Subject: Motorized XYZ stage for measuring wireless chargers

We are a small firm that builds laboratory test jigs to order, each for a single customer. We need a motorized XYZ positioning stage that measures how a wireless charger's efficiency changes with the position of the receiver. We expect to build ten a year.

From the centred position it must reach offsets of 30 mm each way in both horizontal directions, and gaps from contact to 60 mm. A 60 mm sweep may take 10 s. Steps of 0.01 mm are needed, returning to a point within 0.05 mm.

The first device is an in-car charger, 96 x 138 x 37 mm and 0.4 kg, on four feet with 6 mm pegs at 68 x 124 mm. Later devices weigh up to 1 kg, and the lab must swap holders without tools. The receiver is a 48 x 32 x 4 mm module. Its lead runs to a meter and should not flex during a scan. Keep other metal 15 mm away from it. Its starting place must shift by hand over 25 mm along the rig, then lock.

The device must not sink when power is lost, nor be crushed on an overrun. People lean on things: allow 200 N on the outer edge of whatever carries the device, and 150 N above the receiver.

The rig stands in a dry, clean laboratory, in a space 700 x 400 mm and 550 mm high, cables excluded, and may weigh 20 kg. Labs bolt their own fixtures beside it on M6 holes at 25 mm pitch. Our separate 24 V control box has three stepper drivers, one twelve-pole cable per axis, and sets each motor's current by a resistor at 1 kilohm per ampere.

We have a three-axis mill and a lathe, no moulds or castings, and one fitter who assembles every rig.

## Design

**What the measurement asks**

The offsets and gap need 60 mm on each axis. I take 75 mm of working stroke, so a holder need not sit exactly central. Three loads size the structure: 200 N on the tray's outer edge, 150 N on the arm, and a stalled motor pushing the device against something trapped under the receiver. The last is mine to limit.

**Move the charger, hold the receiver still**

The vertical axis could sit on the receiver's post, with only X and Y under the charger. The receiver's lead would then flex at every change of gap. So all three axes go under the charger, and the receiver hangs from a fixed arm.

Their order matters. With Z lowest, it would lift the other two stages, about 3.9 kg more. With Z last, on a column, it lifts about 3.5 kg including a 1 kg device. The stack is X, Y, column, Z, tray. The three stages share one design, 160 x 80 mm and 45 mm high.

Everything stands on a 600 x 300 x 10 mm breadboard with M6 threads at 25 mm. Six steel levelling feet support it under the stack and post, besides rubber feet at the corners.

**A screw lead that holds the device without a brake**

Each stage has an 8 mm ball screw of 1 mm lead and a 1.8 degree NEMA 17 motor, so a full step is 1 / 200 = 0.005 mm. The Z load of 34 N turns the screw back with 34 x 0.001 / 2π x 0.9 = 0.005 N m. I expect about 0.015 N m of detent torque from the motor. A 5 mm lead would give 0.024 N m and could let the tray sink.

At its full 1.2 A the motor gives 0.45 N m, about 2,500 N of thrust. That is far too much beside a charger. A 240 ohm resistor in each stage's socket holds the driver to 0.24 A: 0.09 N m, or 2π x 0.09 / 0.001 x 0.9 = about 500 N at stall. Lifting Z takes under 0.01 N m before friction, so the margin remains large. X and Y overcome only friction and gentle acceleration.

A matched pair of 6 x 17 x 6 angular-contact bearings takes the thrust in the motor bracket. An Oldham coupling absorbs the offset between motor and screw.

Detent torque does not hold against a hand. With 200 N on the unpowered tray, Z's screw is turned with (34 + 200) x 0.001 / 2π x 0.9 = 0.034 N m. So in Z's motor bracket a spring presses an acetal plug, 4.9 mm thick, on the steel spacer between bearings and locknut. With a friction coefficient of 0.2 and the spacer's radius of 4.5 mm, 45 N gives 0.04 N m. The fitter sets this at an M6 set screw, with a torque driver on the locknut, before the coupling goes in. The motor keeps 0.09 - 0.04 = 0.05 N m, about 280 N of thrust. I still size the structure for 500 N, because the plug can wear.

**Guides for a leaning hand**

A plain dovetail would fit, but it sticks and slips at 0.01 mm steps. I use crossed rollers of size 2 in 150 mm rails, with roller lines 51 mm apart. Ten set screws in the table's side press out the play.

The hand does most harm on the tray's outer corner with X and Y fully out. It acts 226 mm from the middle of X's cages along the travel, 200 x 0.226 = 45 N m, and 166 mm to the side, 33 N m. With 25 rollers per cage at 4 mm pitch, half facing each way, an end roller takes about 230 N. A 500 N stall with the charger 37 mm off centre both ways acts 177 mm in front of Z's screw. That gives 89 N m, and about 350 N on an end roller.

**The ends of travel**

Optical switches trip 38.5 mm from mid-stroke. A tongue on the nut block meets a polyurethane bumper at 39 mm and the solid end of its trench at 40.5 mm. That leaves 1 mm between table and motor flange.

In Z the nut block is turned round, which moves the stroke 4 mm down. The charger's pad meets the receiver at the top of the working stroke. On an overrun it lifts the receiver 3 mm of the 5 mm available, and then the hard stop takes the thrust. The pad is still 2.5 mm below the head's lips.

**Tray and changeable nest**

The tray is a 12 mm plate, 157 x 250 mm, pocketed from below and screwed edge-on to an upright. Under the hand its weakest section sees 200 x 121 = 24 N m and 21 MPa. The joint is more critical, because its five M5 screws have a lever of only 5.5 mm to the tray's lower edge. They take 1.1 kN each under the hand and 2.6 kN at a stall with the charger 37 mm off centre.

A nest plate with two acetal cradles holds this charger. It drops over a 6 mm round pin and an 8 mm diamond pin, so it fits one way only. Two thumb screws hold it. Another device gets another nest.

**The receiver overhead**

The receiver lies in an acetal cup that slides on two nylon shoulder screws under an acetal head plate. The nearest metal is the tips of the head screws, 17 mm above the module.

The arm is 188 x 40 x 10 mm with a rib over its inner 100 mm. With 150 N on the head, the bare arm beyond the rib sees 8.7 N m and 13 MPa. The 15 x 40 mm post sees about 17 MPa just above its own rib. A stalled drive pushing up gives the post 500 x 0.166 = 83 N m, about 90 MPa where the arm's screws pass through it.

The post stands on a hand slide. A dovetail suits this place, since it is set once and locked. A 20-tooth pinion of module 0.4 moves it 25 mm per turn over 30 mm, and a small lever presses the gib tight.

**Made on a mill and a lathe**

At ten rigs a year nearly everything is milled from 6061-T6 plate and black anodised. Rail seats, shoulders and screw channel of a stage base are cut in one clamping, so they stay parallel. Column, arm and ribs are flat plates with tapped edges, joined by screws; dowels locate the column, post and arm. Head and cradles are milled acetal. Spacers, knobs, bush, clamp screw and friction plug are turned. Sensor covers and flags are laser-cut and bent.

Motors, ball screws, guides, bearings, couplings, sockets and sensors are bought.

**Eleven wires per axis**

Each stage has one twelve-pole socket on a hollow housing beside the motor. Four poles feed the motor, two carry the current resistor, and five serve the limit and home switches. The receiver's lead is clipped along arm and post to a fixed socket for the meter.

**Assembly and service**

The fitter builds each drive first, lowers it into the base, adds the table, slides in the roller cages and sets the preload. The nut's flange is tightened after that, through the open tail of the channel, so the screw centres the nut.

A finished stage is bolted down through its own table: run out 35 mm each way, two 7.5 mm holes line up with the base screws. Holes in the tail block admit a grease needle.

**Check against the brief**

- Offsets of 30 mm, gap to 60 mm: met, 75 mm on each axis.
- 60 mm in 10 s: 7.5 s at the intended 8 mm/s in Z; to be tested.
- Steps of 0.01 mm: met in one direction, 0.005 mm per full step; the play of nut and coupling on a reversal is to be measured. Return within 0.05 mm: to be tested. If play spoils either, each point must be approached from one side.
- Device of 1 kg: met, under 0.01 N m before friction against the 0.09 - 0.04 = 0.05 N m that Z's friction plug leaves the motor.
- Holder swapped without tools: met.
- Fit of charger and receiver: met, 6.2 mm sockets at 68 x 124 mm for the pegs and a 48.4 x 32.4 mm pocket for the module.
- Still receiver lead during a scan: met, except in the last contact if the pad lifts the cup; the scan must be set to end at first touch.
- Metal 15 mm from the receiver: met, 17 mm while it hangs down, as in every measurement; missed at the end of an overrun, 14 mm. Head screws M4 x 10 instead of M4 x 12 would leave 16 mm, once their 4 mm of thread in the acetal is checked.
- Hand shift of 25 mm with lock: met, 30 mm.
- No sinking without power: met by calculation, for the device alone by the detent torque and under a 200 N hand by the friction plug, 0.04 N m against 0.034. The detent torque and the plug's drag and wear are to be tested.
- No crushing on overrun: met for this charger by the receiver's lift and the hard stop; later nests must hold their device's top at the same height.
- 200 N and 150 N: plates met, at most 90 MPa even at a stall against about 240 MPa yield. Screws met if ordered in A2-70: 1.1 kN on a tray screw against 6.4 kN, and 200 x 0.211 / 0.0085 / 2 = 2.5 kN on an M6 column screw, gusset ignored, against 9 kN. Roller loads, with preload and the head slid outward, are to be set against the maker's static rating before they are tested; above it, larger guides are needed.
- Space: to be checked with the hood described below, above all at Y's cable plug; without it 600 x 357 x 466 mm with Y at either end.
- Mass of 20 kg: to be weighed with the hood; by estimate at most 16.5 kg without it, which leaves 3.5 kg for the hood.
- M6 grid and control box: met without the hood; the fixtures' room beneath it and its switch's lead to the box are to be checked. Ten a year on a mill and lathe: met except for the laser-cut covers and flags, the gear teeth, the sensor boards and the anodising, which are ordered out.

One more need is missed, and I do not accept that: there is no finger guard, and 500 N between tray and head can injure. Before release, a clear hood over stages and head must be added that cuts the supply to all three drivers when it is opened, keeps within the brief's space and mass, and leaves room for the labs' fixtures. Its walls and hinge, the way out for Y's moving cable and the switch's place and wiring have to be worked out. The model does not have this hood.

Weak spots that stay open: there is no encoder, so lost steps show only at the home switch; the buyer is to be asked whether homing after each scan is enough. The stages have open ends and suit only a clean room. On Z the roller cages have just 1.75 mm to spare at the lower hard stop; if they creep further, cages one roller shorter must go in.

design.py (build123d, millimetres) builds the pieces and their assembly, and ends with product, the parts list, where each made piece names the folder of its shop programs. Its other words: bodies: what moves as one, the first standing still; joins: how the copies of a body hold; joints: a tree, each at 0 in the pose drawn; after: joints that move first; holds_by: the pair that keeps a setting, or hand, or load; stops: copies that meet at the end of a range; couples: gears, screws, belts and cables; cables: drawn only; order: each copy with the way it comes from, and how far; show: about six seconds of the product at work; comes_out: pulls right out; bends: pressed aside as the other moves; carries: the load of its use; yearly: how many are made in a year; spec: the ratings, loads, sizes and flows of such a product; drives: what moves each axis; tools: tool points with their payload. Part 1 of 3:

FILE: design.py
"""Three-axis jig for measuring wireless chargers: three crossed-roller stages move the charger under a fixed head."""
import itertools
from math import acos, cos, degrees, pi, radians, sin, tan

from build123d import *


UP, DOWN, RIGHT, LEFT, BACK, FRONT = (0, 0, 1), (0, 0, -1), (1, 0, 0), (-1, 0, 0), (0, 1, 0), (0, -1, 0)
ABOVE, BELOW = (Align.CENTER, Align.CENTER, Align.MIN), (Align.CENTER, Align.CENTER, Align.MAX)


def span(size, middle=0):
    return (middle - size / 2, middle + size / 2)


def row(count, pitch, middle=0):
    return [middle + (k - (count - 1) / 2) * pitch for k in range(count)]


def grid(*axes):
    """Every point that the given x, y and z values make."""
    return list(itertools.product(*(a if isinstance(a, (list, tuple)) else [a] for a in axes)))


# Fasteners: ISO 261 pitches, ISO 273 clearance holes, ISO 4762 and ISO 7380 heads, ISO 2338 dowels
PITCH = {2: 0.4, 2.5: 0.45, 3: 0.5, 4: 0.7, 5: 0.8, 6: 1}
CLEARANCE = {2: 2.4, 2.5: 2.9, 3: 3.4, 4: 4.5, 5: 5.5, 6: 6.6}
COUNTERBORE = {3: 6.2, 4: 7.5, 5: 9.5, 6: 11}
CAP_HEAD = {2: (3.8, 1.5), 2.5: (4.5, 2), 3: (5.5, 2.5), 4: (7, 3), 5: (8.5, 4), 6: (10, 5)}
BUTTON_HEAD = {2.5: (4.7, 1.4, 1.5), 3: (5.7, 1.65, 2), 6: (10.5, 3.3, 4)}
SINK = {3: 3.2, 4: 4.2, 5: 5.5, 6: 6.5}
DOWEL, SMALL_DOWEL, TIGHT, SLIP, EASY = (5, 10), (4, 8), -0.02, 0.02, 0.1
DOWEL_D, DOWEL_L = DOWEL
EDGE, LEAD_IN = 0.5, 0.3

# Breadboard and adapter plate
BOARD_L, BOARD_W, BOARD_T, BOARD_R, GRID = 600, 300, 10, 3, 25
GRID_X, GRID_Y = row(BOARD_L // GRID, GRID), row(BOARD_W // GRID, GRID)
CORNER_X, CORNER_Y = span(BOARD_L - GRID), span(BOARD_W - GRID)
FOOT_D, FOOT_H = 16, 8  # rubber feet
DECK = FOOT_H + BOARD_T
STACK_X, POST_X, MIDLINE = -100, 212.5, -12.5
LEVELLER_X, LEVELLER_Y = (*span(7 * GRID, STACK_X), POST_X), span(6 * GRID, MIDLINE)  # hard feet under stack and post
LEVELLER_PAD, LEVELLER_FLATS, LEVELLER_STUD = 4.8, 10, 7
ADAPTER_L, ADAPTER_W, ADAPTER_T, ADAPTER_R = 160, 148, 10, 5
SLOT_Y, SLOT_L, SLOT_SINK, SLOT_SCREW_X = (-75, 50), 132, 6, span(125)
ADAPTER_WINDOW_X, ADAPTER_WINDOW_W = (28, 70), 54

# Stage: x along the travel toward the motor, y toward the sensor cover, z up from the mounting face
STAGE_L, STAGE_W, STAGE_H, AXIS_Z = 160, 80, 45, 23
END, SIDE = STAGE_L / 2, STAGE_W / 2
TRAVEL, LIMIT_AT, BUMPER_AT, REACH = 75, 38.5, 39, 40.5  # working stroke; from its middle to limit switch, bumper and hard stop
Z_SHIFT = 4  # the stroke of Z lies so much lower, and its hard stop holds the charger 2.5 under the head's lips
MOUNT, INNER_MOUNT, DOWELS, MOUNT_SEAT, MOUNT_THREAD = span(70), (span(50), span(46)), span(40), 14, 7.2
CHANNEL_W, CHANNEL_Z, RUN_GAP = 34, 11, 0.5
BASE_POCKET_X, BASE_POCKET_Y, BASE_POCKET_DEPTH, POCKET_R = [(-75, -50), (-28, 28), (50, 75)], (21, 36.5), 21, 5.5
BLOCK_W, BLOCK_H = CHANNEL_W - 0.06, 24
TABLE_WEB_Z, PRELOAD_GAP = 37, 0.2
PRELOAD_HOLE, RAIL_COUNTERBORE = 3.8, 6.5  # room for the preloaded rail to move in with its screws
SHOULDER_NOTCH = 6  # leaves a land where the access holes break through the rails' shoulders

# Crossed-roller guides of size 2, 150 long (VR2-150)
RAIL_L, RAIL_W, RAIL_H, RAIL_Z, RAIL_HOLE = 150, 5.6, 6, 30, 2.5
GUIDE_Y, GUIDE_W, RAIL_X, RAIL_SINK = 25.5, 12, row(10, 15), 2.1
RIB_Y, SKIRT_Y, RAIL_TOP, ROLLER_Z = GUIDE_Y - GUIDE_W / 2, GUIDE_Y + GUIDE_W / 2, RAIL_Z + RAIL_H, RAIL_Z + RAIL_H / 2
BASE_ROWS, TABLE_ROWS = span(2 * (RIB_Y + RAIL_HOLE)), span(2 * (SKIRT_Y - RAIL_HOLE))
ROLLER_D, ROLLER_L, ROLLER_X, CAGE_L, CAGE_T = 2, 1.8, row(25, 4), 102, 0.5
END_SCREW_Y, END_SCREW_L, END_HEAD_D, END_HEAD_T = (GUIDE_W - RAIL_W) / 2, 4, 5.4, 1.5  # their heads shut the grooves

# Ball screw 8 x 1 with its flanged nut (0801), nut block and bumpers
SCREW_D, LEAD, JOURNAL_D, SHAFT_D, COLLAR_D, COLLAR_L, COLLAR_FLATS = 8, 1, 6, 5, 9.5, 13, (8, 5)
SCREW_TAIL, SCREW_THREAD, SCREW_TIP = -82, (86.5, 95), 103
NUT_D, NUT_L, NUT_FLANGE_D, NUT_FLANGE_T, NUT_FLATS, NUT_PCD, NUT_FLOAT = 14, 16, 27, 4, 18, 21, 0.5
NUT_HOLES = span(NUT_PCD * cos(radians(30))), span(NUT_PCD * sin(radians(30)))
NUT_BLOCK_X, NUT_BLOCK_L, NUT_BLOCK_W, TONGUE_W, TONGUE_Z = -4, 18, 32, 18, 7.5
NUT_FACE = NUT_BLOCK_X - NUT_BLOCK_L / 2
NUT_BLOCK_PITCH, NUT_BLOCK_ROWS = 9, span(26)
TONGUE_L, OFF_CENTRE = NUT_BLOCK_L - Z_SHIFT, -Z_SHIFT / 2  # tongue and flag lie toward the tail in X and Y, toward the motor in Z
TRENCH_X, TRENCH_W, TRENCH_Z = NUT_BLOCK_X + OFF_CENTRE, 30, 7
BUMPER_D, BUMPER_H = 12, 5
BUMPER_PITCH = TONGUE_L + 2 * BUMPER_AT + BUMPER_D

# Screw bearings: a 686 at the tail, a matched pair of 706 angular-contact bearings back to back in the bracket's nose
TAIL_L, TAIL_BEARING, TAIL_GRIP, TAIL_HOLE, KEY_HOLE, KEY_HOLE_Y = 10, (6, 13, 5), 0.01, 11, 4.5, span(24)
THRUST_BEARING, THRUST_HOLE = (6, 17, 6), 14
NOSE_L, NOSE_SCREW_X, BLOCK_ROWS, BLOCK_SINK = 22, (-16.5, -6), span(26), 5
CAP_W, CAP_T, CAP_SPIGOT, CAP_HOLES = 23, 3, 1.5, span(16)
CAP_GAP = 0.5  # the cap stands off the nose, so it clamps rings of any width within their tolerance
CAP_X = END - NOSE_L - CAP_GAP
THRUST_X = CAP_X + CAP_SPIGOT
SPACER_X, SPACER_D, SPACER_L = THRUST_X + 2 * THRUST_BEARING[2], 9, 17.5  # the thread runs on through the locknut's crown
LOCKNUT_W, LOCKNUT_T, CLIP_GROOVE, CLIP_D, CLIP_T = 10, 5, 4, 9, 0.7

# Motor bracket (x from the end of the base), Oldham coupling, NEMA 17 motor and knob
BRACKET_L, BRACKET_W, BRACKET_Z, BRACKET_TOP, FLANGE_T = 50, 44, 5, 11.5, 8.5
WINDOW_X, WINDOW_W, WINDOW_FLOOR, COUPLING_HOLE = (9.5, 40), 24, -10, 18
MOTOR_GRIP, MOTOR_SPOT_D, RELIEF_X, KEY_WAY_W, KEY_WAY_Z = 4, 7, 27.5, 37, -13.7  # room for the motor's screws and their key
FRICTION_X, FRICTION_D, FRICTION_L, FRICTION_SCREW = 4.75, 4.9, 5.5, (6, 6)  # a sprung plug drags on the bearing spacer of Z
FRICTION_SPRING = (4.8, 3, BRACKET_W / 2 - SPACER_D / 2 - FRICTION_L - FRICTION_SCREW[1])  # outside, inside, fitted length
COUPLING_X, COUPLING_D, COUPLING_L = 106.5, 16, 22
HUB_L, HUB_SLIT, HUB_SCREW, TENON_W, TENON_H = 8, 0.8, (5, 2, 3.5), 4, 2.5
MOTOR_X, MOTOR_W, MOTOR_HOLES, PILOT_D, PILOT_H = END + BRACKET_L, 42.3, span(31), 22, 2
FRONT_CAP_L, STACK_L, REAR_CAP_L, FRONT_SHAFT, REAR_SHAFT, ROTOR_D, FLAT = 11, 24, 12, 20, 14, 22, 0.5
MOTOR_L, MOTOR_SINK = FRONT_CAP_L + STACK_L + REAR_CAP_L, 4
OUTLET_X, OUTLET_SIZE, LEAD_Y, LEAD_Z = MOTOR_X + FRONT_CAP_L + STACK_L, (8, 6.5, 7.5), 25.5, 20.5
MOTOR_PLUG, MOTOR_PLUG_IN = (6.5, 5, 6), 4  # Hirose DF11, two by two poles
KNOB_D, KNOB_L, KNOB_HUB_D, KNOB_HUB_L, KNOB_X = 20, 10, 12, 5, MOTOR_X + MOTOR_L + 4

# Socket housing (x from the end of the base, y from the bracket's side) and flange socket of shell size 21
HOUSING_L, HOUSING_W, HOUSING_H, HOUSING_Z, HOUSING_HEAD_L = 64, 38, 21, 15.5, 13
HOUSING_SCREW_X, HOUSING_SCREW_Z = (12, 24), (-3.5, 4.5)
ROOM_X, ROOM_H, ROOM_DEPTH, WIRE_HOLE, LEAD_HOLE, LEAD_NOTCH = (3, 48), 17, 32, 14, 4.5, 3.2  # wiring room
SOCKET_W, SOCKET_T, SOCKET_D, SOCKET_H, SOCKET_HOLES = 30, 2, 25, 10, span(23)
SOCKET_TAIL_D, SOCKET_TAIL_L, INSERT_D = 20, 10, 18
SOCKET_Y, LEAD_D, LEAD_TURN_X, LEAD_BOW = HOUSING_W - SOCKET_W / 2, 3, 41, 11
LEAD_AT, SENSOR_LEAD_Y = (LEAD_Y - BRACKET_W / 2, LEAD_Z - HOUSING_Z), ROOM_DEPTH - WIRE_HOLE / 2 - RUN_GAP
RESISTOR_D, RESISTOR_L, RESISTOR_WIRE, RESISTOR_X = 2, 3.5, 0.5, -3.5
GROMMET_D, GROMMET_T, GROMMET_L = 6.5, 1.5, 6

# Sensor cover, and under it the rail, board and flag
COVER_W, COVER_Z, COVER_T, COVER_GAP, COVER_SCREW_X = 20, (0.5, 43.5), 1.5, 1.2, row(3, 65)
STRIP_W, STRIP_H, STRIP_SCREW_X, BOSS_D, BOSS_H = COVER_W - COVER_T, 8, span(90), 5.5, 3
STRIP_Z, STRIP_SINK = COVER_Z[0] + STRIP_H / 2, 4.5
PCB_X, PCB_W, PCB_T, PCB_Y, PCB_SCREW_X, PCB_HOLE = (-64, 63), 17, 1.6, 49.5, (-59, -14, 40.5), 2.7
PCB_Z = COVER_Z[0] + STRIP_H + BOSS_H
FLAG_W, FLAG_T, FLAG_TOP, FLAG_STEP, FLAG_TIP, FLAG_SCREW_X, FLAG_SCREW_Z = 22, 1, 41, 30.5, 18.5, span(12), 37.5
FLAG_HOLES = [x + shift for x in FLAG_SCREW_X for shift in span(Z_SHIFT)]
LIMIT_X = LIMIT_AT + FLAG_W / 2
SENSOR_X, SENSOR_SIZE, SENSOR_SLOT = [OFF_CENTRE + x for x in (-LIMIT_X, FLAG_W / 2, LIMIT_X)], (6, 13, 10.5), (5, 7.5)  # ITR9608
HEADER_X, HEADER_SPAN, HEADER_W, HEADER_H, PLUG_END = 56, (-1.35, 6.25), 11.9, 4.8, 8.5  # JST PH

# Column on the Y table (x from the table's middle)
COLUMN_FOOT_T, COLUMN_FACE, COLUMN_T, COLUMN_H, NECK_W, NECK_H, FLARE_H = 10, -5, 18, 190, 54, 90, 22
COLUMN_SCREW_Y, COLUMN_DOWEL_Y, Z_MIDDLE, COLUMN_WINDOWS = span(22), span(42), 146.5, (span(38), 20, 64)
GUSSET_W, GUSSET_TIP, GUSSET_H, GUSSET_KNEE, GUSSET_SCREW_Z = 17, 5, 170, 100, (25, 95)
RIB_T = 10

# Tray and its upright (z from the tray's underside, x from the upright's face)
TRAY_L, TRAY_W, TRAY_T, TRAY_R, TRAY_DROP = 157, 250, 12, 3, 97.5
WING_H, WING_CHAMFER, UPRIGHT_H, UPRIGHT_R, TRAY_SCREW_Y = 49, 10, 106, 6, row(5, 55)
UPRIGHT_SCREWS = [(y, TRAY_DROP + along[0]) for along, across in (INNER_MOUNT, (MOUNT, MOUNT)) for y in across]
UPRIGHT_SINK, EARTH_AT = 6, (25, -87)
TRAY_DOWEL_Y = span(165)
TRAY_WINDOW_X, NEST_WINDOW_L, VENT_W, VENT_R = (57, 133), 63, 74, 6
TRAY_POCKET_X, TRAY_POCKET_Y, TRAY_ROOT_POCKET_X, TRAY_POCKET_DEPTH = [(33, 93), (118, 149)], (45, 117), (18, 49), 8  # ribs under it

# Nest and the charger under test (from the middle of the nest plate)
NEST_X, NEST_L, NEST_W, NEST_T, TAB_L, TAB_W, NEST_R = 101.5, 107, 193, 10, 47, 225, 3.5
THUMB_Y, NEST_PIN_X, NEST_PIN_Y, NEST_PIN_D, NEST_PIN_H, NEST_PIN_DEPTH = span(193), 8, span(166), 6, 10.5, 7.5
DIAMOND_D, DIAMOND, PIN_LAND, PIN_TAPER = 8, (10, 6), 3, 8  # two sizes of pin let the nest on one way only
THUMB_D, THUMB_H, THUMB_NECK_D, THUMB_NECK_H, DISH_D, DISH_DEPTH = 20, 16, 16, 7, 14, 3
THUMB_STUD, THUMB_THREAD, THUMB_TIP = 20, 13, 0.7
CRADLE_X, CRADLE_Y, CRADLE_L, CRADLE_W, CRADLE_H = 6.5, (-57, 67), 90, 25, 29
CRADLE_GAP, CRADLE_FLOOR, CRADLE_SCREWS = 48, 8, span(30)
PEG_X, PEG_Y, PEG_D, PEG_L, CRADLE_SOCKET = (-30, 38), -5.5, 6, 5, (33, 16.5)
CHARGER_X, CHARGER_W, CHARGER_H, LEG_H, LEG_W, PAD_T = (-40, 44), 138, 22, 12, 10, 3
CHARGER_NARROW, CHARGER_STEP, PAD_LIP = -32, (15, 35), 10
KEY_PIN_D, KEY_PIN_L, KEY_PIN_Y = 6, 60, 45  # in the charger's stepped corner, so that it seats one way only
KEY_PIN_X = CRADLE_X + CHARGER_NARROW - RUN_GAP - KEY_PIN_D / 2
FIN_GAP, FIN_DEPTH, FIN_H, END_FINS, SIDE_FINS = 2.6, 3, 17, row(12, 5.5, 3), row(8, 4.5, -24) + row(8, 4.5, 24)
LEAD_DROP = LEG_H + CRADLE_H - CRADLE_SOCKET[1]
CHARGER_LEADS = [  # colour, diameter, x and z at the charger, y and reach of the loop, pole
    ("red rubber", 3.2, 35, 10, 81, 66, (1.8, 3.2)),
    ("black rubber", 3.2, 29, 15, 88, 68, (1.8, 6.8)),
    ("white rubber", 2, 39, 5, 80, 59, (-2, 3.2)),
    ("black rubber", 3.2, 24, 6, 86, 60, (-2, 6.8)),
]
TERMINAL_SIZE, TERMINAL_HOLES, TERMINAL_EAR = (16, 9, 10), span(15), 2  # four-pole socket blocks

# Post foot, pedestal and hand slide (z from the pedestal's top)
POST_FOOT, POST_FOOT_R, POST_FOOT_HOLES, POST_FOOT_SINK = (68, 125, 15), 5, (span(50), span(100)), 8
PEDESTAL_W, PEDESTAL_H, PEDESTAL_SCREWS, SLIDE_SCREWS = 60, 20, span(30), span(50)
SLIDE_L, SLIDE_W, SLIDE_H, SLIDE_FLANGE, WAY_Z, SLIDE_AT = 140, 40, 40, 9, 19, -3
SLIDE_GRID, STOP_X = 12.5, 50
SLIDE_REACH = STOP_X - CAP_HEAD[6][0] / 2 - PEDESTAL_W / 2
DOVETAIL_W, DOVETAIL_H, DOVETAIL_ANGLE, WAY_PLAY = 16, 8, 60, 0.02
SLANT = 1 / tan(radians(DOVETAIL_ANGLE))
GIB_L, GIB_W, GIB_T, GIB_GAP, GIB_SCREW_X, DIMPLE_D, DIMPLE_DEPTH = 100, 8, 2.5, 0.2, (-42, -20, 20, 42), 3.2, 1
SLOT_H, GIB_ACROSS = DOVETAIL_H + RUN_GAP, GIB_T / sin(radians(DOVETAIL_ANGLE))
GIB_Z = SLOT_H / 2
GIB_Y = -DOVETAIL_W / 2 - GIB_Z * SLANT - GIB_ACROSS / 2
DIMPLE_Y = GIB_Y - GIB_ACROSS / 2 + DIMPLE_DEPTH
MODULE, TEETH, PRESSURE_ANGLE, BACKLASH = 0.4, 20, 20, 0.04  # rack and pinion
PITCH_R, PINION_Z, PINION_W, PINION_TIP_D, PINION_TIP_L, PINION_L = MODULE * TEETH / 2, 33, 6, 4, 8, 32
RACK_W, RACK_H, RACK_END, RACK_END_H, RACK_GAPS, RACK_SCREWS, RACK_WAY = 5, 5, 8, 2.5, 31, span(53), 7
RACK_Z = PINION_Z - PITCH_R + MODULE - RACK_H
BUSH_D, BUSH_GRIP, BUSH_Y, BUSH_FLANGE_D, BUSH_FLANGE_T, JOURNAL_PLAY = 9, 0.04, PINION_W / 2 + 0.1, 11, 1, 0.06
SLIDE_KNOB_Y = SLIDE_W / 2 + BUSH_FLANGE_T + RUN_GAP
CLAMP_X, CLAMP_HUB_D, CLAMP_HUB_L, LEVER_D, LEVER_L, LEVER_ANGLE = -7, 9, 6, 3, 18, 55
CLAMP_D, CLAMP_SHANK, CLAMP_THREAD, CLAMP_TIP, CLAMP_DOG = 5, 10, 8.8, 1, (3, 2)

# Post, arm and head (x from the slide table's middle, z from the top of the post plate)
PLATE_L, PLATE_T, PLATE_SCREW_X, PLATE_SCREW_Y = 75, 12, (-25, -12.5, 25, 37.5), span(25)
POST_AT, POST_T, POST_H = 13.5, 15, 255
POST_SCREW_Y, POST_DOWEL_Y, PLATE_DOWEL_X, ARM_DOWEL_Y = span(14), span(31), span(3 * SLIDE_GRID), span(12)
POST_RIB_W, POST_RIB_H, POST_RIB_TIP, POST_RIB_KNEE, POST_RIB_SCREW_Z = 23, 217, 6, 198, (30, 110, 190)
ARM_L, ARM_T, ARM_Z, ARM_SCREW_Y, POST_SINK = 188, 10, 222, span(25), 7
ARM_RIB_L, ARM_RIB_KNEE, ARM_RIB_TIP, ARM_RIB_SCREW_X, ARM_RIB_SCREW_Z = 100, 33, 10, (-30, -70), (6, 17.5)
ARM_RIB_H = POST_H - ARM_Z - ARM_T
HEAD_L, HEAD_W, HEAD_T, HEAD_SCREW_X, HEAD_SINK = 60, 140, 6, span(40), 4
LIP_T, LIP_H, LIP_SCREW_X, LIP_HOLE_Z = 4, 23, row(3, 23.5), -18

# Receiver: its face hangs 5.5 under the lips and meets the pad at the end of Z's working stroke; beyond that it rides up its two screws
COIL_SIZE, COIL_T, COIL_R, COIL_PLAY, FOAM_D = (32, 48), 4, 6, 0.4, 20
CUP_SIZE, CUP_R, CUP_H, CUP_LIFT, CUP_FLOOR, CUP_NOTCH = (36, 52), 7.5, 17.5, 5, 1.5, 5.5
CUP_SCREW_X, CUP_EAR_W, CUP_EAR_T = span(48), 10, 9
SHOULDER_D, SHOULDER_THREAD, SHOULDER_HEAD = 4, 5, (7, 3, 2)
FOAM_H = CUP_LIFT + CUP_H - CUP_FLOOR - COIL_T
CABLE_D, CLIP_EYE, ARM_CLIP_X, POST_CLIP_Z, METER_SOCKET_X, METER_SOCKET_Z = 2.5, 2.5, (-75, -15), 195, 10.8, 70  # the receiver's lead


# ---------------------------------------------------------------- features

def spots(way, points):
    """A place at each point, its z pointing out of the face."""
    return [Plane(origin=point, z_dir=way).location for point in points]


def on(way, *axes):
    return Locations(*spots(way, grid(*axes)))


def block(x, y, z, mode=Mode.ADD):
    with Locations((min(x), min(y), min(z))):
        Box(*(abs(b - a) for a, b in (x, y, z)), align=Align.MIN, mode=mode)


def disc(d, z0, z1, mode=Mode.ADD):
    with Locations((0, 0, z0)):
        Cylinder(d / 2, z1 - z0, align=ABOVE, mode=mode)


def drilled(d, depth):
    Cylinder(d / 2, depth, align=BELOW, mode=Mode.SUBTRACT)


def tapped(size, depth):
    """A thread, and its tap drill two pitches further."""
    drilled(size, depth)
    drilled(size - PITCH[size], depth + 2 * PITCH[size])


def counterbored(size, depth, sink=None):
    drilled(CLEARANCE[size], depth)
    drilled(COUNTERBORE[size], sink or SINK[size])


def seat(d, depth):
    """A fitting bore with a lead-in."""
    drilled(d, depth)
    Cone(d / 2, d / 2 + LEAD_IN, LEAD_IN, align=BELOW, mode=Mode.SUBTRACT)


def reamed(d, depth):
    seat(d, depth)
    drilled(round(d - 0.2, 1), depth + 0.6)


def dowel_press(dowel=DOWEL):
    """The hole that holds half of a dowel."""
    reamed(dowel[0] + TIGHT, dowel[1] / 2)


def dowel_slip(dowel=DOWEL):
    """The hole that slips over its other half."""
    reamed(dowel[0] + SLIP, dowel[1] / 2 + 1)


def pocket(x, y, z):
    """A milled pocket with round corners."""
    with BuildSketch(Plane.XY.offset(z[0])) as outline, Locations((sum(x) / 2, sum(y) / 2)):
        RectangleRounded(x[1] - x[0], y[1] - y[0], POCKET_R)
    extrude(outline.sketch, amount=z[1] - z[0], mode=Mode.SUBTRACT)


def both_sides(low, high):
    return [(-high, -low), (low, high)]


def break_edges(builder, axis, ends=(0, -1), size=EDGE):
    faces = builder.faces().filter_by(axis).sort_by(axis)
    chamfer([edge for end in ends for edge in faces[end].outer_wire().edges()], size)


# ---------------------------------------------------------------- breadboard

def make_breadboard():
    with BuildPart() as board:
        with BuildSketch():
            RectangleRounded(BOARD_L, BOARD_W, BOARD_R)
        extrude(amount=BOARD_T)
        break_edges(board, Axis.Z)
        with on(UP, CORNER_X, CORNER_Y, BOARD_T):
            counterbored(6, BOARD_T)
        corners = grid(CORNER_X, CORNER_Y, BOARD_T)
        with Locations(*(point for point in grid(GRID_X, GRID_Y, BOARD_T) if point not in corners)):
            drilled(6, BOARD_T)  # M6 on the 25 mm optical grid
    return board.part


def make_adapter_plate():
    with BuildPart() as plate:
        with BuildSketch(), Locations((0, sum(SLOT_Y) / 2)):
            RectangleRounded(ADAPTER_L, ADAPTER_W, ADAPTER_R)
        extrude(amount=ADAPTER_T)
        break_edges(plate, Axis.Z)
        for width, depth in ((COUNTERBORE[6], SLOT_SINK), (CLEARANCE[6], ADAPTER_T)):
            with BuildSketch(Plane.XY.offset(ADAPTER_T)), Locations(*grid(0, SLOT_Y)):
                SlotCenterToCenter(SLOT_L, width)
            extrude(amount=-depth, mode=Mode.SUBTRACT)
        for x in both_sides(*ADAPTER_WINDOW_X):
            pocket(x, span(ADAPTER_WINDOW_W), (0, ADAPTER_T))
        with on(UP, MOUNT, MOUNT, ADAPTER_T):
            tapped(4, ADAPTER_T)
        with on(UP, DOWELS, 0, ADAPTER_T):
            dowel_press()
    return plate.part


# ---------------------------------------------------------------- motorized stage

def make_stage_base():
    ledge, rib_top = RAIL_Z - RUN_GAP, RAIL_TOP - RUN_GAP
    with BuildPart() as base:
        block(span(STAGE_L), span(STAGE_W), (0, ledge))
        break_edges(base, Axis.Z, [0])
        block(span(STAGE_L), span(2 * GUIDE_Y), (ledge, RAIL_Z))  # rail seats
        block(span(STAGE_L), span(2 * RIB_Y), (RAIL_Z, rib_top))  # their shoulders
        block(span(STAGE_L), span(CHANNEL_W), (CHANNEL_Z, rib_top), Mode.SUBTRACT)
        with BuildSketch(Plane.XY.offset(TRENCH_Z)), Locations((TRENCH_X, 0)):
            RectangleRounded(TONGUE_L + 2 * REACH, TRENCH_W, POCKET_R)  # its ends are the hard stops
            SlotCenterToCenter(BUMPER_PITCH, BUMPER_D + EASY)  # the bumpers' seats
        extrude(amount=CHANNEL_Z, mode=Mode.SUBTRACT)
        for x, y in grid(BASE_POCKET_X, both_sides(*BASE_POCKET_Y)):
            pocket(x, y, (0, BASE_POCKET_DEPTH))
        with on(UP, RAIL_X, BASE_ROWS, RAIL_Z):
            tapped(2, 5)
        with on(UP, MOUNT, MOUNT, ledge):
            counterbored(4, ledge, ledge - MOUNT_SEAT)
        with on(DOWN, [TAIL_L / 2 - END, *(END + x for x in NOSE_SCREW_X)], BLOCK_ROWS, 0):
            counterbored(4, CHANNEL_Z, BLOCK_SINK)
        with on(DOWN, DOWELS, 0, 0):
            seat(DOWEL_D + SLIP, TRENCH_Z)
        with on(BACK, STRIP_SCREW_X, SIDE, STRIP_Z):
            tapped(3, 7)
    return base.part


def make_stage_table():
    with BuildPart() as table:
        block(span(STAGE_L), span(STAGE_W), (RAIL_Z, STAGE_H))
        break_edges(table, Axis.Z, [-1])
        block(span(STAGE_L), (-SKIRT_Y - PRELOAD_GAP, SKIRT_Y), (RAIL_Z, RAIL_TOP), Mode.SUBTRACT)
        block(span(STAGE_L), span(2 * GUIDE_Y), (RAIL_TOP, TABLE_WEB_Z), Mode.SUBTRACT)
        for y, hole in zip(TABLE_ROWS, (PRELOAD_HOLE, CLEARANCE[3])):
            with on(UP, RAIL_X, y, STAGE_H):
                drilled(hole, STAGE_H - RAIL_TOP)
                drilled(RAIL_COUNTERBORE, SINK[3])
        with on(UP, span(NUT_BLOCK_PITCH, NUT_BLOCK_X), NUT_BLOCK_ROWS, STAGE_H):
            counterbored(3, STAGE_H - TABLE_WEB_Z)
        with on(UP, MOUNT, MOUNT, STAGE_H):
            tapped(4, MOUNT_THREAD)
        with on(UP, *INNER_MOUNT, STAGE_H):
            tapped(4, STAGE_H - RAIL_TOP)
        with on(UP, 0, DOWELS, STAGE_H):
            dowel_press()
        with on(UP, 0, MOUNT, STAGE_H):
            drilled(COUNTERBORE[4], STAGE_H - RAIL_Z)  # with the table run out, the base's screws and their key go through these
        block(span(SHOULDER_NOTCH), MOUNT, (RAIL_Z, RAIL_TOP), Mode.SUBTRACT)
        with on(FRONT, RAIL_X, -SIDE, ROLLER_Z):
            tapped(3, SIDE - SKIRT_Y)  # preload screws
        with on(BACK, FLAG_SCREW_X, SIDE, FLAG_SCREW_Z):
            tapped(2.5, 5)
    return table.part


def make_motor_bracket():
    flange_x = BRACKET_L - FLANGE_T
    with BuildPart() as bracket:
        block((-NOSE_L, 0), span(BLOCK_W), (-BLOCK_H / 2, BRACKET_TOP))
        block((0, flange_x), span(BRACKET_W), (BRACKET_Z - AXIS_Z, BRACKET_TOP))
        block((flange_x, BRACKET_L), span(BRACKET_W), span(BRACKET_W))
        break_edges(bracket, Axis.X, [-1])
        pocket(WINDOW_X, span(WINDOW_W), (WINDOW_FLOOR, BRACKET_TOP))
        block((RELIEF_X, BRACKET_L - MOTOR_GRIP), span(BRACKET_W), (-BRACKET_W / 2, -BLOCK_H / 2), Mode.SUBTRACT)
        block((0, RELIEF_X), span(KEY_WAY_W), (-BRACKET_W / 2, KEY_WAY_Z), Mode.SUBTRACT)
        with on(LEFT, -NOSE_L, 0, 0):
            drilled(THRUST_HOLE, NOSE_L + WINDOW_X[0] + POCKET_R)
            seat(THRUST_BEARING[1], CAP_SPIGOT - CAP_GAP + 2 * THRUST_BEARING[2])
        with on(LEFT, -NOSE_L, CAP_HOLES, CAP_HOLES):
            tapped(3, 6)
        with on(RIGHT, BRACKET_L, 0, 0):  # NEMA 17 face; the coupling takes up its offset from the bearing seat
            drilled(COUPLING_HOLE, BRACKET_L - WINDOW_X[1] + POCKET_R)
            seat(PILOT_D + SLIP, PILOT_H + 1)
        with on(RIGHT, BRACKET_L, MOTOR_HOLES, MOTOR_HOLES):
            drilled(CLEARANCE[3], FLANGE_T)
        with on(LEFT, flange_x, MOTOR_HOLES, MOTOR_HOLES[1]):
            drilled(MOTOR_SPOT_D, FLANGE_T - MOTOR_GRIP)
        with on(DOWN, NOSE_SCREW_X, BLOCK_ROWS, -BLOCK_H / 2):
            tapped(4, 8)
        with on(FRONT, FRICTION_X, -BRACKET_W / 2, 0):  # for the friction plug, which only Z has
            tapped(FRICTION_SCREW[0], 8)
            drilled(FRICTION_SCREW[0] - PITCH[FRICTION_SCREW[0]], BRACKET_W / 2)
        with on(BACK, HOUSING_SCREW_X, BRACKET_W / 2, [HOUSING_Z - AXIS_Z + z for z in HOUSING_SCREW_Z]):
            tapped(3, 6.5)
    return bracket.part


def make_bearing_cap():
    with BuildPart() as cap:
        with BuildSketch():
            RectangleRounded(CAP_W, CAP_W, 2)
        extrude(amount=-CAP_T)
        disc(THRUST_BEARING[1] - 0.1, 0, CAP_SPIGOT)
        break_edges(cap, Axis.Z, size=LEAD_IN)
        with on(UP, 0, 0, CAP_SPIGOT):
            drilled(THRUST_HOLE, CAP_SPIGOT + CAP_T)
        with on(UP, CAP_HOLES, CAP_HOLES, 0):
            drilled(CLEARANCE[3], CAP_T)
    return cap.part


def make_bearing_spacer():
    with BuildPart() as spacer:
        disc(SPACER_D, 0, SPACER_L)
        break_edges(spacer, Axis.Z, size=LEAD_IN)
        disc(JOURNAL_D + SLIP, 0, SPACER_L, Mode.SUBTRACT)
    return spacer.part


def make_friction_plug():
    with BuildPart() as plug:
        disc(FRICTION_D, 0, FRICTION_L)
        break_edges(plug, Axis.Z, size=LEAD_IN)
    return plug.part


def make_tail_block():
    with BuildPart() as tail:
        block((0, TAIL_L), span(BLOCK_W), span(BLOCK_H))
        break_edges(tail, Axis.X)
        with on(LEFT, 0, 0, 0):
            drilled(TAIL_HOLE, TAIL_L)
            seat(TAIL_BEARING[1] - TAIL_GRIP, TAIL_BEARING[2])  # N7 for the 686 bearing
        with on(LEFT, 0, KEY_HOLE_Y, 0):
            drilled(KEY_HOLE, TAIL_L)  # a grease needle reaches the screw through these
        with on(DOWN, TAIL_L / 2, BLOCK_ROWS, -BLOCK_H / 2):
            tapped(4, MOUNT_THREAD)
    return tail.part


def make_nut_block():
    top, bottom = TABLE_WEB_Z - AXIS_Z, CHANNEL_Z + 2 - AXIS_Z
    with BuildPart() as nut_block:
        block(span(NUT_BLOCK_L), span(NUT_BLOCK_W), (bottom, top))
        block(span(TONGUE_L, OFF_CENTRE), span(TONGUE_W), (TONGUE_Z - AXIS_Z, bottom))  # meets the bumpers, then the trench's ends
        break_edges(nut_block, Axis.Z)
        for way, x in zip((LEFT, RIGHT), span(NUT_BLOCK_L)):  # either end takes the nut, since Z has the block turned round
            with on(way, x, 0, 0):
                seat(NUT_D + NUT_FLOAT, NUT_BLOCK_L)  # the screw centres the nut; its flange is tightened once the table runs on its guides
            with on(way, x, *NUT_HOLES):
                tapped(3, 7)
        with on(UP, span(NUT_BLOCK_PITCH), NUT_BLOCK_ROWS, top):
            tapped(3, 6.2)
    return nut_block.part


def make_knob():
    with BuildPart() as knob:
        disc(KNOB_D, KNOB_HUB_L, KNOB_L)  # knurled
        break_edges(knob, Axis.Z)
        disc(KNOB_HUB_D, 0, KNOB_HUB_L)
        disc(SHAFT_D + SLIP, 0, KNOB_L, Mode.SUBTRACT)
        with on(BACK, 0, KNOB_HUB_D / 2, KNOB_HUB_L / 2):
            drilled(3, KNOB_HUB_D / 2)  # M3 set screw
    return knob.part


def make_socket_housing():
    head_x = HOUSING_L - HOUSING_HEAD_L
    with BuildPart() as housing:
        block((0, head_x), (0, HOUSING_W), span(HOUSING_H))
        block((head_x, HOUSING_L), span(SOCKET_W, SOCKET_Y), span(SOCKET_W))
        with BuildSketch(Plane.XZ), Locations((sum(ROOM_X) / 2, 0)):
            RectangleRounded(ROOM_X[1] - ROOM_X[0], ROOM_H, POCKET_R)
        extrude(amount=-ROOM_DEPTH, mode=Mode.SUBTRACT)
        with on(RIGHT, HOUSING_L, SOCKET_Y, 0):
            drilled(WIRE_HOLE, HOUSING_L - ROOM_X[1] + POCKET_R)
            seat(SOCKET_TAIL_D + 0.5, SOCKET_TAIL_L + 1)
        with on(RIGHT, HOUSING_L, [SOCKET_Y + y for y in SOCKET_HOLES], SOCKET_HOLES):
            tapped(2.5, 6)
        with on(LEFT, 0, SENSOR_LEAD_Y, 0):
            seat(WIRE_HOLE, ROOM_X[0] + POCKET_R)  # passes the sensor lead's plug
        with on(RIGHT, head_x, *LEAD_AT):
            drilled(LEAD_HOLE, head_x - ROOM_X[1] + POCKET_R)
        block((ROOM_X[1] - POCKET_R, head_x), (0, LEAD_AT[0]), span(LEAD_NOTCH, LEAD_AT[1]), Mode.SUBTRACT)  # the motor's lead is laid in
        with on(BACK, HOUSING_SCREW_X, HOUSING_W, HOUSING_SCREW_Z):
            counterbored(3, HOUSING_W - ROOM_DEPTH)
    return housing.part


def make_sensor_rail():
    with BuildPart() as rail:
        block(span(STAGE_L), (0, STRIP_W), span(STRIP_H))
        with Locations(*grid(PCB_SCREW_X, PCB_Y - SIDE, STRIP_H / 2)):
            disc(BOSS_D, 0, BOSS_H)
        with on(UP, PCB_SCREW_X, PCB_Y - SIDE, STRIP_H / 2 + BOSS_H):
            tapped(2.5, 6)
        with on(BACK, STRIP_SCREW_X, STRIP_W, 0):
            counterbored(3, STRIP_W, STRIP_SINK)
        with on(BACK, COVER_SCREW_X, STRIP_W, 0):
            tapped(3, 5.5)
    return rail.part


def make_sensor_board():
    with BuildPart() as board:
        block(PCB_X, span(PCB_W), (0, PCB_T))
        with on(UP, PCB_SCREW_X, 0, PCB_T):
            drilled(PCB_HOLE, PCB_T)
    return board.part


def make_sensor_cover():
    t, width, height = COVER_T, COVER_W - COVER_GAP, COVER_Z[1] - COVER_Z[0]
    with BuildPart() as cover:
        with BuildSketch(Plane.YZ):
            with BuildLine():
                outside = FilletPolyline((0, 0), (0, height), (-width, height), radius=2 * t)
                inside = FilletPolyline((-t, 0), (-t, height - t), (-width, height - t), radius=t)
                Line(outside @ 0, inside @ 0)
                Line(outside @ 1, inside @ 1)
            make_face()
        extrude(amount=END, both=True)
        with on(BACK, COVER_SCREW_X, 0, STRIP_H / 2):
            drilled(CLEARANCE[3], t)
    return cover.part


def make_flag():
    t, blade = FLAG_T, PCB_Y - SIDE - FLAG_T / 2
    top, step, tip = (z - FLAG_SCREW_Z for z in (FLAG_TOP, FLAG_STEP, FLAG_TIP))
    with BuildPart() as flag:
        with BuildSketch(Plane.YZ) as section:
            Polygon((0, top), (0, step), (blade, step), (blade, tip), (blade + t, tip), (blade + t, step + t), (t, step + t), (t, top), align=None)
            for corner, radius in (((0, step), 2 * t), ((t, step + t), t), ((blade, step), t), ((blade + t, step + t), 2 * t)):
                fillet(section.vertices().sort_by_distance(corner)[0], radius)
        extrude(amount=FLAG_W / 2, both=True)
        with on(BACK, FLAG_HOLES, t, 0):
            drilled(CLEARANCE[2.5], t)
    return flag.part


# ---------------------------------------------------------------- column, tray and nest

def make_column_foot():
    with BuildPart() as foot:
        Box(STAGE_W - 2 * RUN_GAP, STAGE_W, COLUMN_FOOT_T, align=ABOVE)
        break_edges(foot, Axis.Z)
        with on(UP, MOUNT, MOUNT, COLUMN_FOOT_T):
            drilled(CLEARANCE[4], COLUMN_FOOT_T)
        with on(DOWN, DOWELS, 0, 0):
            seat(DOWEL_D + SLIP, COLUMN_FOOT_T)
        with on(DOWN, COLUMN_FACE - COLUMN_T / 2, COLUMN_SCREW_Y, 0):
            counterbored(6, COLUMN_FOOT_T)
        with on(UP, COLUMN_FACE - COLUMN_T / 2, COLUMN_DOWEL_Y, COLUMN_FOOT_T):
            dowel_press()
        with on(DOWN, COLUMN_FACE - COLUMN_T - GUSSET_W / 2, 0, 0):
            counterbored(4, COLUMN_FOOT_T)
    return foot.part


def make_column():
    window_y, window_w, window_h = COLUMN_WINDOWS
    with BuildPart() as column:
        with BuildSketch(Plane.YZ):
            Polygon((0, 0), (NECK_W / 2, 0), (NECK_W / 2, NECK_H), (SIDE, NECK_H + FLARE_H), (SIDE, COLUMN_H), (0, COLUMN_H), align=None)
            mirror(about=Plane.YZ)
            fillet(vertices().group_by(Axis.Y)[1], 2 * UPRIGHT_R)
            with Locations(*grid(window_y, Z_MIDDLE)):
                SlotOverall(window_h, window_w, rotation=90, mode=Mode.SUBTRACT)
        extrude(amount=COLUMN_T, dir=LEFT)
        break_edges(column, Axis.X)
        with on(RIGHT, 0, MOUNT, [Z_MIDDLE + z for z in MOUNT]):
            tapped(4, 8)
        with on(RIGHT, 0, 0, [Z_MIDDLE + z for z in DOWELS]):
            dowel_press()
        with on(RIGHT, 0, 0, GUSSET_SCREW_Z):
            counterbored(4, COLUMN_T)
        with on(DOWN, -COLUMN_T / 2, COLUMN_SCREW_Y, 0):
            tapped(6, 15)
        with on(DOWN, -COLUMN_T / 2, COLUMN_DOWEL_Y, 0):
            dowel_slip()
    return column.part


def make_column_gusset():
    with BuildPart() as gusset:
        with BuildSketch(Plane.XZ):
            Polygon((0, 0), (0, GUSSET_H), (-GUSSET_TIP, GUSSET_H), (-GUSSET_W, GUSSET_KNEE), (-GUSSET_W, 0), align=None)
        extrude(amount=RIB_T / 2, both=True)
        break_edges(gusset, Axis.Y)
        with on(RIGHT, 0, 0, GUSSET_SCREW_Z):
            tapped(4, 8)
        with on(DOWN, -GUSSET_W / 2, 0, 0):
            tapped(4, 8)
    return gusset.part


def make_tray_upright():
    with BuildPart() as upright:
        with BuildSketch(Plane.YZ) as outline:
            Rectangle(TRAY_W, WING_H, align=(Align.CENTER, Align.MIN))
            chamfer(outline.vertices().group_by(Axis.Y)[-1], WING_CHAMFER)
            Rectangle(STAGE_W, UPRIGHT_H, align=(Align.CENTER, Align.MIN))
            fillet([outline.vertices().sort_by_distance((y, WING_H))[0] for y in span(STAGE_W)], UPRIGHT_R)
        extrude(amount=TRAY_T, dir=LEFT)
        break_edges(upright, Axis.X)
        with Locations(*spots(RIGHT, [(0, y, z) for y, z in UPRIGHT_SCREWS])):
            counterbored(4, TRAY_T, UPRIGHT_SINK)
        with on(LEFT, -TRAY_T, DOWELS, TRAY_DROP):
            dowel_slip()
        with on(RIGHT, 0, TRAY_DOWEL_Y, TRAY_T / 2):
            dowel_press()
        with on(LEFT, -TRAY_T, TRAY_SCREW_Y, TRAY_T / 2):
            counterbored(5, TRAY_T)
    return upright.part


def make_tray():
    with BuildPart() as tray:
        with BuildSketch() as outline:
            Rectangle(TRAY_L, TRAY_W, align=(Align.MIN, Align.CENTER))
            fillet(outline.vertices().group_by(Axis.X)[-1], TRAY_R)
            with Locations((sum(TRAY_WINDOW_X) / 2, 0)):
                RectangleRounded(TRAY_WINDOW_X[1] - TRAY_WINDOW_X[0], VENT_W, VENT_R, mode=Mode.SUBTRACT)
        extrude(amount=TRAY_T)
        break_edges(tray, Axis.Z)
        for x, y in [*grid(TRAY_POCKET_X, both_sides(*TRAY_POCKET_Y)), (TRAY_ROOT_POCKET_X, span(VENT_W))]:
            pocket(x, y, (0, TRAY_POCKET_DEPTH))
        with on(LEFT, 0, TRAY_SCREW_Y, TRAY_T / 2):
            tapped(5, 11)
        with on(LEFT, 0, TRAY_DOWEL_Y, TRAY_T / 2):
            dowel_slip()
        with on(UP, NEST_X, THUMB_Y, TRAY_T):
            tapped(6, TRAY_T)
        with on(UP, *EARTH_AT, TRAY_T):
            tapped(6, TRAY_T)
        with on(UP, NEST_X + NEST_PIN_X, NEST_PIN_Y, TRAY_T):
            reamed(NEST_PIN_D + TIGHT, NEST_PIN_DEPTH)
    return tray.part


def make_nest_plate():
    with BuildPart() as nest:
        with BuildSketch() as outline:
            Rectangle(NEST_L, NEST_W)
            Rectangle(TAB_L, TAB_W)
            fillet(outline.vertices(), NEST_R)
            RectangleRounded(NEST_WINDOW_L, VENT_W, VENT_R, mode=Mode.SUBTRACT)
        extrude(amount=NEST_T)
        break_edges(nest, Axis.Z)
        with on(UP, 0, THUMB_Y, NEST_T):
            drilled(CLEARANCE[6], NEST_T)
        for y, d in zip(NEST_PIN_Y, (NEST_PIN_D, DIAMOND_D)):
            with on(DOWN, NEST_PIN_X, y, 0):
                seat(d + EASY, NEST_T)
        with on(UP, KEY_PIN_X, KEY_PIN_Y, NEST_T):
            seat(KEY_PIN_D + TIGHT, NEST_T)
        with on(UP, [CRADLE_X + x for x in CRADLE_SCREWS], CRADLE_Y, NEST_T):
            tapped(4, NEST_T)
    return nest.part


def make_thumb_screw():
    with BuildPart() as screw:
        disc(THUMB_D, THUMB_NECK_H, THUMB_H)  # knurled
        break_edges(screw, Axis.Z)
        disc(THUMB_NECK_D, 0, THUMB_NECK_H)
        disc(6, -THUMB_STUD, 0)  # M6
        break_edges(screw, Axis.Z, [0], THUMB_TIP)
        disc(DISH_D, THUMB_H - DISH_DEPTH, THUMB_H, Mode.SUBTRACT)
    return screw.part


def make_cradle():
    with BuildPart() as cradle:
        Box(CRADLE_L, CRADLE_W, CRADLE_H, align=ABOVE)
        block(span(CRADLE_GAP), span(CRADLE_W), (CRADLE_FLOOR, CRADLE_H), Mode.SUBTRACT)
        with on(UP, CRADLE_SCREWS, 0, CRADLE_FLOOR):
            counterbored(4, CRADLE_FLOOR)
        with on(UP, PEG_X, PEG_Y, CRADLE_H):
            seat(PEG_D + 0.2, PEG_L + 1)
        with on(BACK, CRADLE_SOCKET[0], CRADLE_W / 2, [CRADLE_SOCKET[1] + z for z in TERMINAL_HOLES]):
            tapped(3, 7)
    return cradle.part


# ---------------------------------------------------------------- hand slide

def make_post_foot():
    length, width, height = POST_FOOT
    with BuildPart() as foot:
        with BuildSketch():
            RectangleRounded(length, width, POST_FOOT_R)
        extrude(amount=height)
        break_edges(foot, Axis.Z)
        with on(UP, *POST_FOOT_HOLES, height):
            counterbored(6, height, POST_FOOT_SINK)
        with on(DOWN, PEDESTAL_SCREWS, PEDESTAL_SCREWS, 0):
            counterbored(5, height)
        with on(UP, 0, DOWELS, height):
            dowel_slip()
    return foot.part


def make_pedestal():
    with BuildPart() as pedestal:
        Box(PEDESTAL_W, PEDESTAL_W, PEDESTAL_H, align=ABOVE)
        break_edges(pedestal, Axis.Z)
        with on(UP, SLIDE_SCREWS, SLIDE_SCREWS, PEDESTAL_H):
            tapped(4, 9)
        with on(DOWN, PEDESTAL_SCREWS, PEDESTAL_SCREWS, 0):
            tapped(5, 12)
        with on(UP, DOWELS, 0, PEDESTAL_H):
            dowel_press()
        with on(DOWN, 0, DOWELS, 0):
            dowel_press()
    return pedestal.part


def make_slide_base():
    root, crest, top = DOVETAIL_W / 2, DOVETAIL_W / 2 + DOVETAIL_H * SLANT, WAY_Z + DOVETAIL_H
    with BuildPart() as base:
        with BuildSketch(Plane.YZ):
            Polygon((-root, WAY_Z), (root, WAY_Z), (crest, top), (-crest, top), align=None)
            Rectangle(2 * (crest - EDGE), 2 * top, mode=Mode.INTERSECT)  # a land on each sharp edge
        extrude(amount=PEDESTAL_W / 2, both=True)
        block(span(PEDESTAL_W), span(SLIDE_W), (SLIDE_FLANGE, WAY_Z))
        block(span(PEDESTAL_W), span(PEDESTAL_W), (0, SLIDE_FLANGE))
        break_edges(base, Axis.Z, [0])
        block(span(PEDESTAL_W), span(RACK_W + 0.1), (RACK_Z, top), Mode.SUBTRACT)
        with on(UP, RACK_SCREWS, 0, RACK_Z):
            tapped(2, 5)
        with on(UP, SLIDE_SCREWS, SLIDE_SCREWS, SLIDE_FLANGE):
            counterbored(4, SLIDE_FLANGE)
        with on(DOWN, DOWELS, 0, 0):
            dowel_slip()
    return base.part


def way_flanks():
    """Where the table's dovetail slot meets its underside: on the gib's side, and at the back."""
    return -DOVETAIL_W / 2 - GIB_ACROSS - GIB_GAP, DOVETAIL_W / 2 + WAY_PLAY


def make_slide_table():
    height, (front, back), lean = SLIDE_H - WAY_Z, way_flanks(), SLOT_H * SLANT
    stops = grid(span(2 * STOP_X), 0, height)
    with BuildPart() as table:
        Box(SLIDE_L, SLIDE_W, height, align=ABOVE)
        break_edges(table, Axis.Z, [-1])
        with BuildSketch(Plane.YZ):
            Polygon((front, 0), (back, 0), (back + lean, SLOT_H), (front - lean, SLOT_H), align=None)
        extrude(amount=SLIDE_L / 2, both=True, mode=Mode.SUBTRACT)
        block(span(SLIDE_L), span(RACK_WAY), (SLOT_H, RACK_Z + RACK_H + RUN_GAP - WAY_Z), Mode.SUBTRACT)
        with Locations(*(p for p in grid(row(11, SLIDE_GRID), row(3, SLIDE_GRID), height) if p[0] and p not in stops)):
            tapped(4, MOUNT_THREAD)
        with Locations(*stops):
            tapped(6, height)
        with on(UP, PLATE_DOWEL_X, 0, height):
            dowel_slip(SMALL_DOWEL)
        with on(BACK, 0, SLIDE_W / 2, PINION_Z - WAY_Z):
            seat(BUSH_D, SLIDE_W / 2 + BUSH_Y)
        with on(BACK, 0, -BUSH_Y, PINION_Z - WAY_Z):
            drilled(PINION_TIP_D + SLIP, PINION_TIP_L + RUN_GAP)
            drilled(PINION_TIP_D - 0.2, PINION_TIP_L + 1.5)
        with on(FRONT, GIB_SCREW_X, -SLIDE_W / 2, GIB_Z):
            drilled(3, SLIDE_W / 2)
        with on(FRONT, CLAMP_X, -SLIDE_W / 2, GIB_Z):
            drilled(CLAMP_D, SLIDE_W / 2)
    return table.part


def make_gib():
    lean = Rot(DOVETAIL_ANGLE - 90, 0, 0)
    with BuildPart() as gib:
        Box(GIB_L, GIB_T, GIB_W)
        with Locations(*(lean * place for place in spots(FRONT, grid([*GIB_SCREW_X, CLAMP_X], DIMPLE_Y - GIB_Y, 0)))):
            disc(DIMPLE_D, 0, GIB_W, Mode.SUBTRACT)
    return gib.part


def make_rack():
    flank = tan(radians(PRESSURE_ANGLE))
    root, tip = (pi * MODULE / 4 + BACKLASH / 2 + depth * MODULE * flank for depth in (-1.25, 1))
    with BuildPart() as rack:
        Box(PEDESTAL_W, RACK_W, RACK_END_H, align=ABOVE)
        Box(PEDESTAL_W - 2 * RACK_END, RACK_W, RACK_H, align=ABOVE)
        with BuildSketch(Plane.XZ), Locations(*grid(row(RACK_GAPS, pi * MODULE), RACK_H)):
            Polygon((-root, -2.25 * MODULE), (root, -2.25 * MODULE), (tip, 0), (-tip, 0), align=None)
        extrude(amount=RACK_W, both=True, mode=Mode.SUBTRACT)
        with on(UP, RACK_SCREWS, 0, RACK_END_H):
            drilled(CLEARANCE[2], RACK_END_H)
    return rack.part

def make_pinion():
    base_r, root_r, tip_r = PITCH_R * cos(radians(PRESSURE_ANGLE)), PITCH_R - 1.25 * MODULE, PITCH_R + MODULE

    def involute(r):
        angle = acos(min(base_r / r, 1))
        return tan(angle) - angle

    def flank(r, side):
        half = (pi * MODULE / 2 - BACKLASH) / (2 * PITCH_R) + involute(PITCH_R) - involute(r)
        return r * cos(half), side * r * sin(half)

    with BuildSketch() as tooth:
        with BuildLine():
            Polyline(flank(base_r, 1), (0, 0), flank(base_r, -1))
            for side in (-1, 1):
                ThreePointArc(*(flank(r, side) for r in (base_r, PITCH_R, tip_r)))
            ThreePointArc(flank(tip_r, -1), (tip_r, 0), flank(tip_r, 1))
        make_face()
    with BuildPart() as pinion:
        with BuildSketch():
            Circle(root_r)
            with PolarLocations(0, TEETH):
                add(tooth.sketch)
        extrude(amount=PINION_W / 2, both=True)
        disc(PINION_TIP_D + SLIP - JOURNAL_PLAY, -PINION_W / 2 - PINION_TIP_L, 0)
        disc(SHAFT_D + SLIP - JOURNAL_PLAY, 0, PINION_L)
        break_edges(pinion, Axis.Z, size=LEAD_IN)
        block(span(SHAFT_D), (SHAFT_D / 2 - FLAT, SHAFT_D), (SLIDE_KNOB_Y, PINION_L), Mode.SUBTRACT)
    return pinion.part


def make_pinion_bush():
    length = SLIDE_W / 2 - BUSH_Y
    with BuildPart() as bush:
        disc(BUSH_D + BUSH_GRIP, -length, 0)
        disc(BUSH_FLANGE_D, 0, BUSH_FLANGE_T)
        break_edges(bush, Axis.Z, [0], LEAD_IN)
        disc(SHAFT_D + SLIP, -length, BUSH_FLANGE_T, Mode.SUBTRACT)
    return bush.part


def make_clamp_screw():
    dog_d, dog_l = CLAMP_DOG
    with BuildPart() as screw:
        disc(CLAMP_HUB_D, CLAMP_SHANK, CLAMP_SHANK + CLAMP_HUB_L)
        break_edges(screw, Axis.Z)
        disc(CLAMP_D, dog_l, CLAMP_SHANK)  # M5
        break_edges(screw, Axis.Z, [0], CLAMP_TIP)
        disc(dog_d, 0, dog_l)
        with on(RIGHT, CLAMP_HUB_D / 2, 0, CLAMP_SHANK + CLAMP_HUB_L / 2):
            drilled(LEVER_D + TIGHT, CLAMP_HUB_D)
    return screw.part


# ---------------------------------------------------------------- post, arm and head

def make_post_plate():
    with BuildPart() as plate:
        block(span(PLATE_L, SLIDE_GRID / 2), span(SLIDE_W), (0, PLATE_T))
        break_edges(plate, Axis.Z)
        with on(UP, PLATE_SCREW_X, PLATE_SCREW_Y, PLATE_T):
            drilled(CLEARANCE[4], PLATE_T)
        with on(DOWN, POST_AT, POST_SCREW_Y, 0):
            counterbored(5, PLATE_T)
        with on(DOWN, POST_AT + (POST_T + POST_RIB_W) / 2, 0, 0):
            counterbored(4, PLATE_T)
        with on(DOWN, PLATE_DOWEL_X, 0, 0):
            dowel_press(SMALL_DOWEL)
        with on(UP, POST_AT, POST_DOWEL_Y, PLATE_T):
            dowel_press(SMALL_DOWEL)
    return plate.part


def make_post():
    with BuildPart() as post:
        Box(POST_T, SLIDE_W, POST_H, align=ABOVE)
        break_edges(post, Axis.X)
        with on(DOWN, 0, POST_SCREW_Y, 0):
            tapped(5, 13)
        with on(DOWN, 0, POST_DOWEL_Y, 0):
            dowel_slip(SMALL_DOWEL)
        with on(LEFT, -POST_T / 2, ARM_DOWEL_Y, ARM_Z + ARM_T / 2):
            dowel_press(SMALL_DOWEL)
        with on(LEFT, -POST_T / 2, 0, POST_RIB_SCREW_Z):
            counterbored(4, POST_T, POST_SINK)
        with on(RIGHT, POST_T / 2, ARM_SCREW_Y, ARM_Z + ARM_T / 2):
            counterbored(4, POST_T, POST_SINK)
        with on(RIGHT, POST_T / 2, 0, [ARM_Z + ARM_T + z for z in ARM_RIB_SCREW_Z]):
            counterbored(4, POST_T, POST_SINK)
    return post.part


def make_post_rib():
    with BuildPart() as rib:
        with BuildSketch(Plane.XZ):
            Polygon((0, 0), (POST_RIB_W, 0), (POST_RIB_W, POST_RIB_KNEE), (POST_RIB_TIP, POST_RIB_H), (0, POST_RIB_H), align=None)
        extrude(amount=RIB_T / 2, both=True)
        break_edges(rib, Axis.Y)
        with on(LEFT, 0, 0, POST_RIB_SCREW_Z):
            tapped(4, 9.5)
        with on(DOWN, POST_RIB_W / 2, 0, 0):
            tapped(4, 8)
        with on(BACK, [METER_SOCKET_X + x for x in TERMINAL_HOLES], RIB_T / 2, METER_SOCKET_Z):
            tapped(3, 7)
    return rib.part


def make_arm():
    with BuildPart() as arm:
        block((-ARM_L, 0), span(SLIDE_W), (0, ARM_T))
        break_edges(arm, Axis.Z)
        with on(RIGHT, 0, ARM_SCREW_Y, ARM_T / 2):
            tapped(4, 9.5)
        with on(DOWN, ARM_RIB_SCREW_X, 0, 0):
            counterbored(4, ARM_T)
        with on(UP, [HEAD_L / 2 - ARM_L + x for x in HEAD_SCREW_X], ARM_SCREW_Y, ARM_T):
            counterbored(4, ARM_T, HEAD_SINK)
        with on(RIGHT, 0, ARM_DOWEL_Y, ARM_T / 2):
            dowel_slip(SMALL_DOWEL)
        with on(DOWN, HEAD_L / 2 - ARM_L, ARM_SCREW_Y, 0):
            dowel_press(SMALL_DOWEL)
    return arm.part


def make_arm_rib():
    with BuildPart() as rib:
        with BuildSketch(Plane.XZ):
            Polygon((0, 0), (0, ARM_RIB_H), (-ARM_RIB_KNEE, ARM_RIB_H), (-ARM_RIB_L, ARM_RIB_TIP), (-ARM_RIB_L, 0), align=None)
        extrude(amount=RIB_T / 2, both=True)
        break_edges(rib, Axis.Y)
        with on(RIGHT, 0, 0, ARM_RIB_SCREW_Z):
            tapped(4, 9.5)
        with on(DOWN, ARM_RIB_SCREW_X, 0, 0):
            tapped(4, 8)
    return rib.part


def make_head_plate():
    with BuildPart() as head:
        Box(HEAD_L, HEAD_W, HEAD_T, align=BELOW)
        with on(UP, HEAD_SCREW_X, ARM_SCREW_Y, 0):
            tapped(4, HEAD_T)
        with on(UP, 0, ARM_SCREW_Y, 0):
            seat(SMALL_DOWEL[0] + SLIP, HEAD_T)
        with on(UP, CUP_SCREW_X, 0, 0):
            tapped(3, HEAD_T)
        for way, y in zip((FRONT, BACK), span(HEAD_W)):
            with on(way, LIP_SCREW_X, y, -HEAD_T / 2):
                tapped(3, 8)
    return head.part
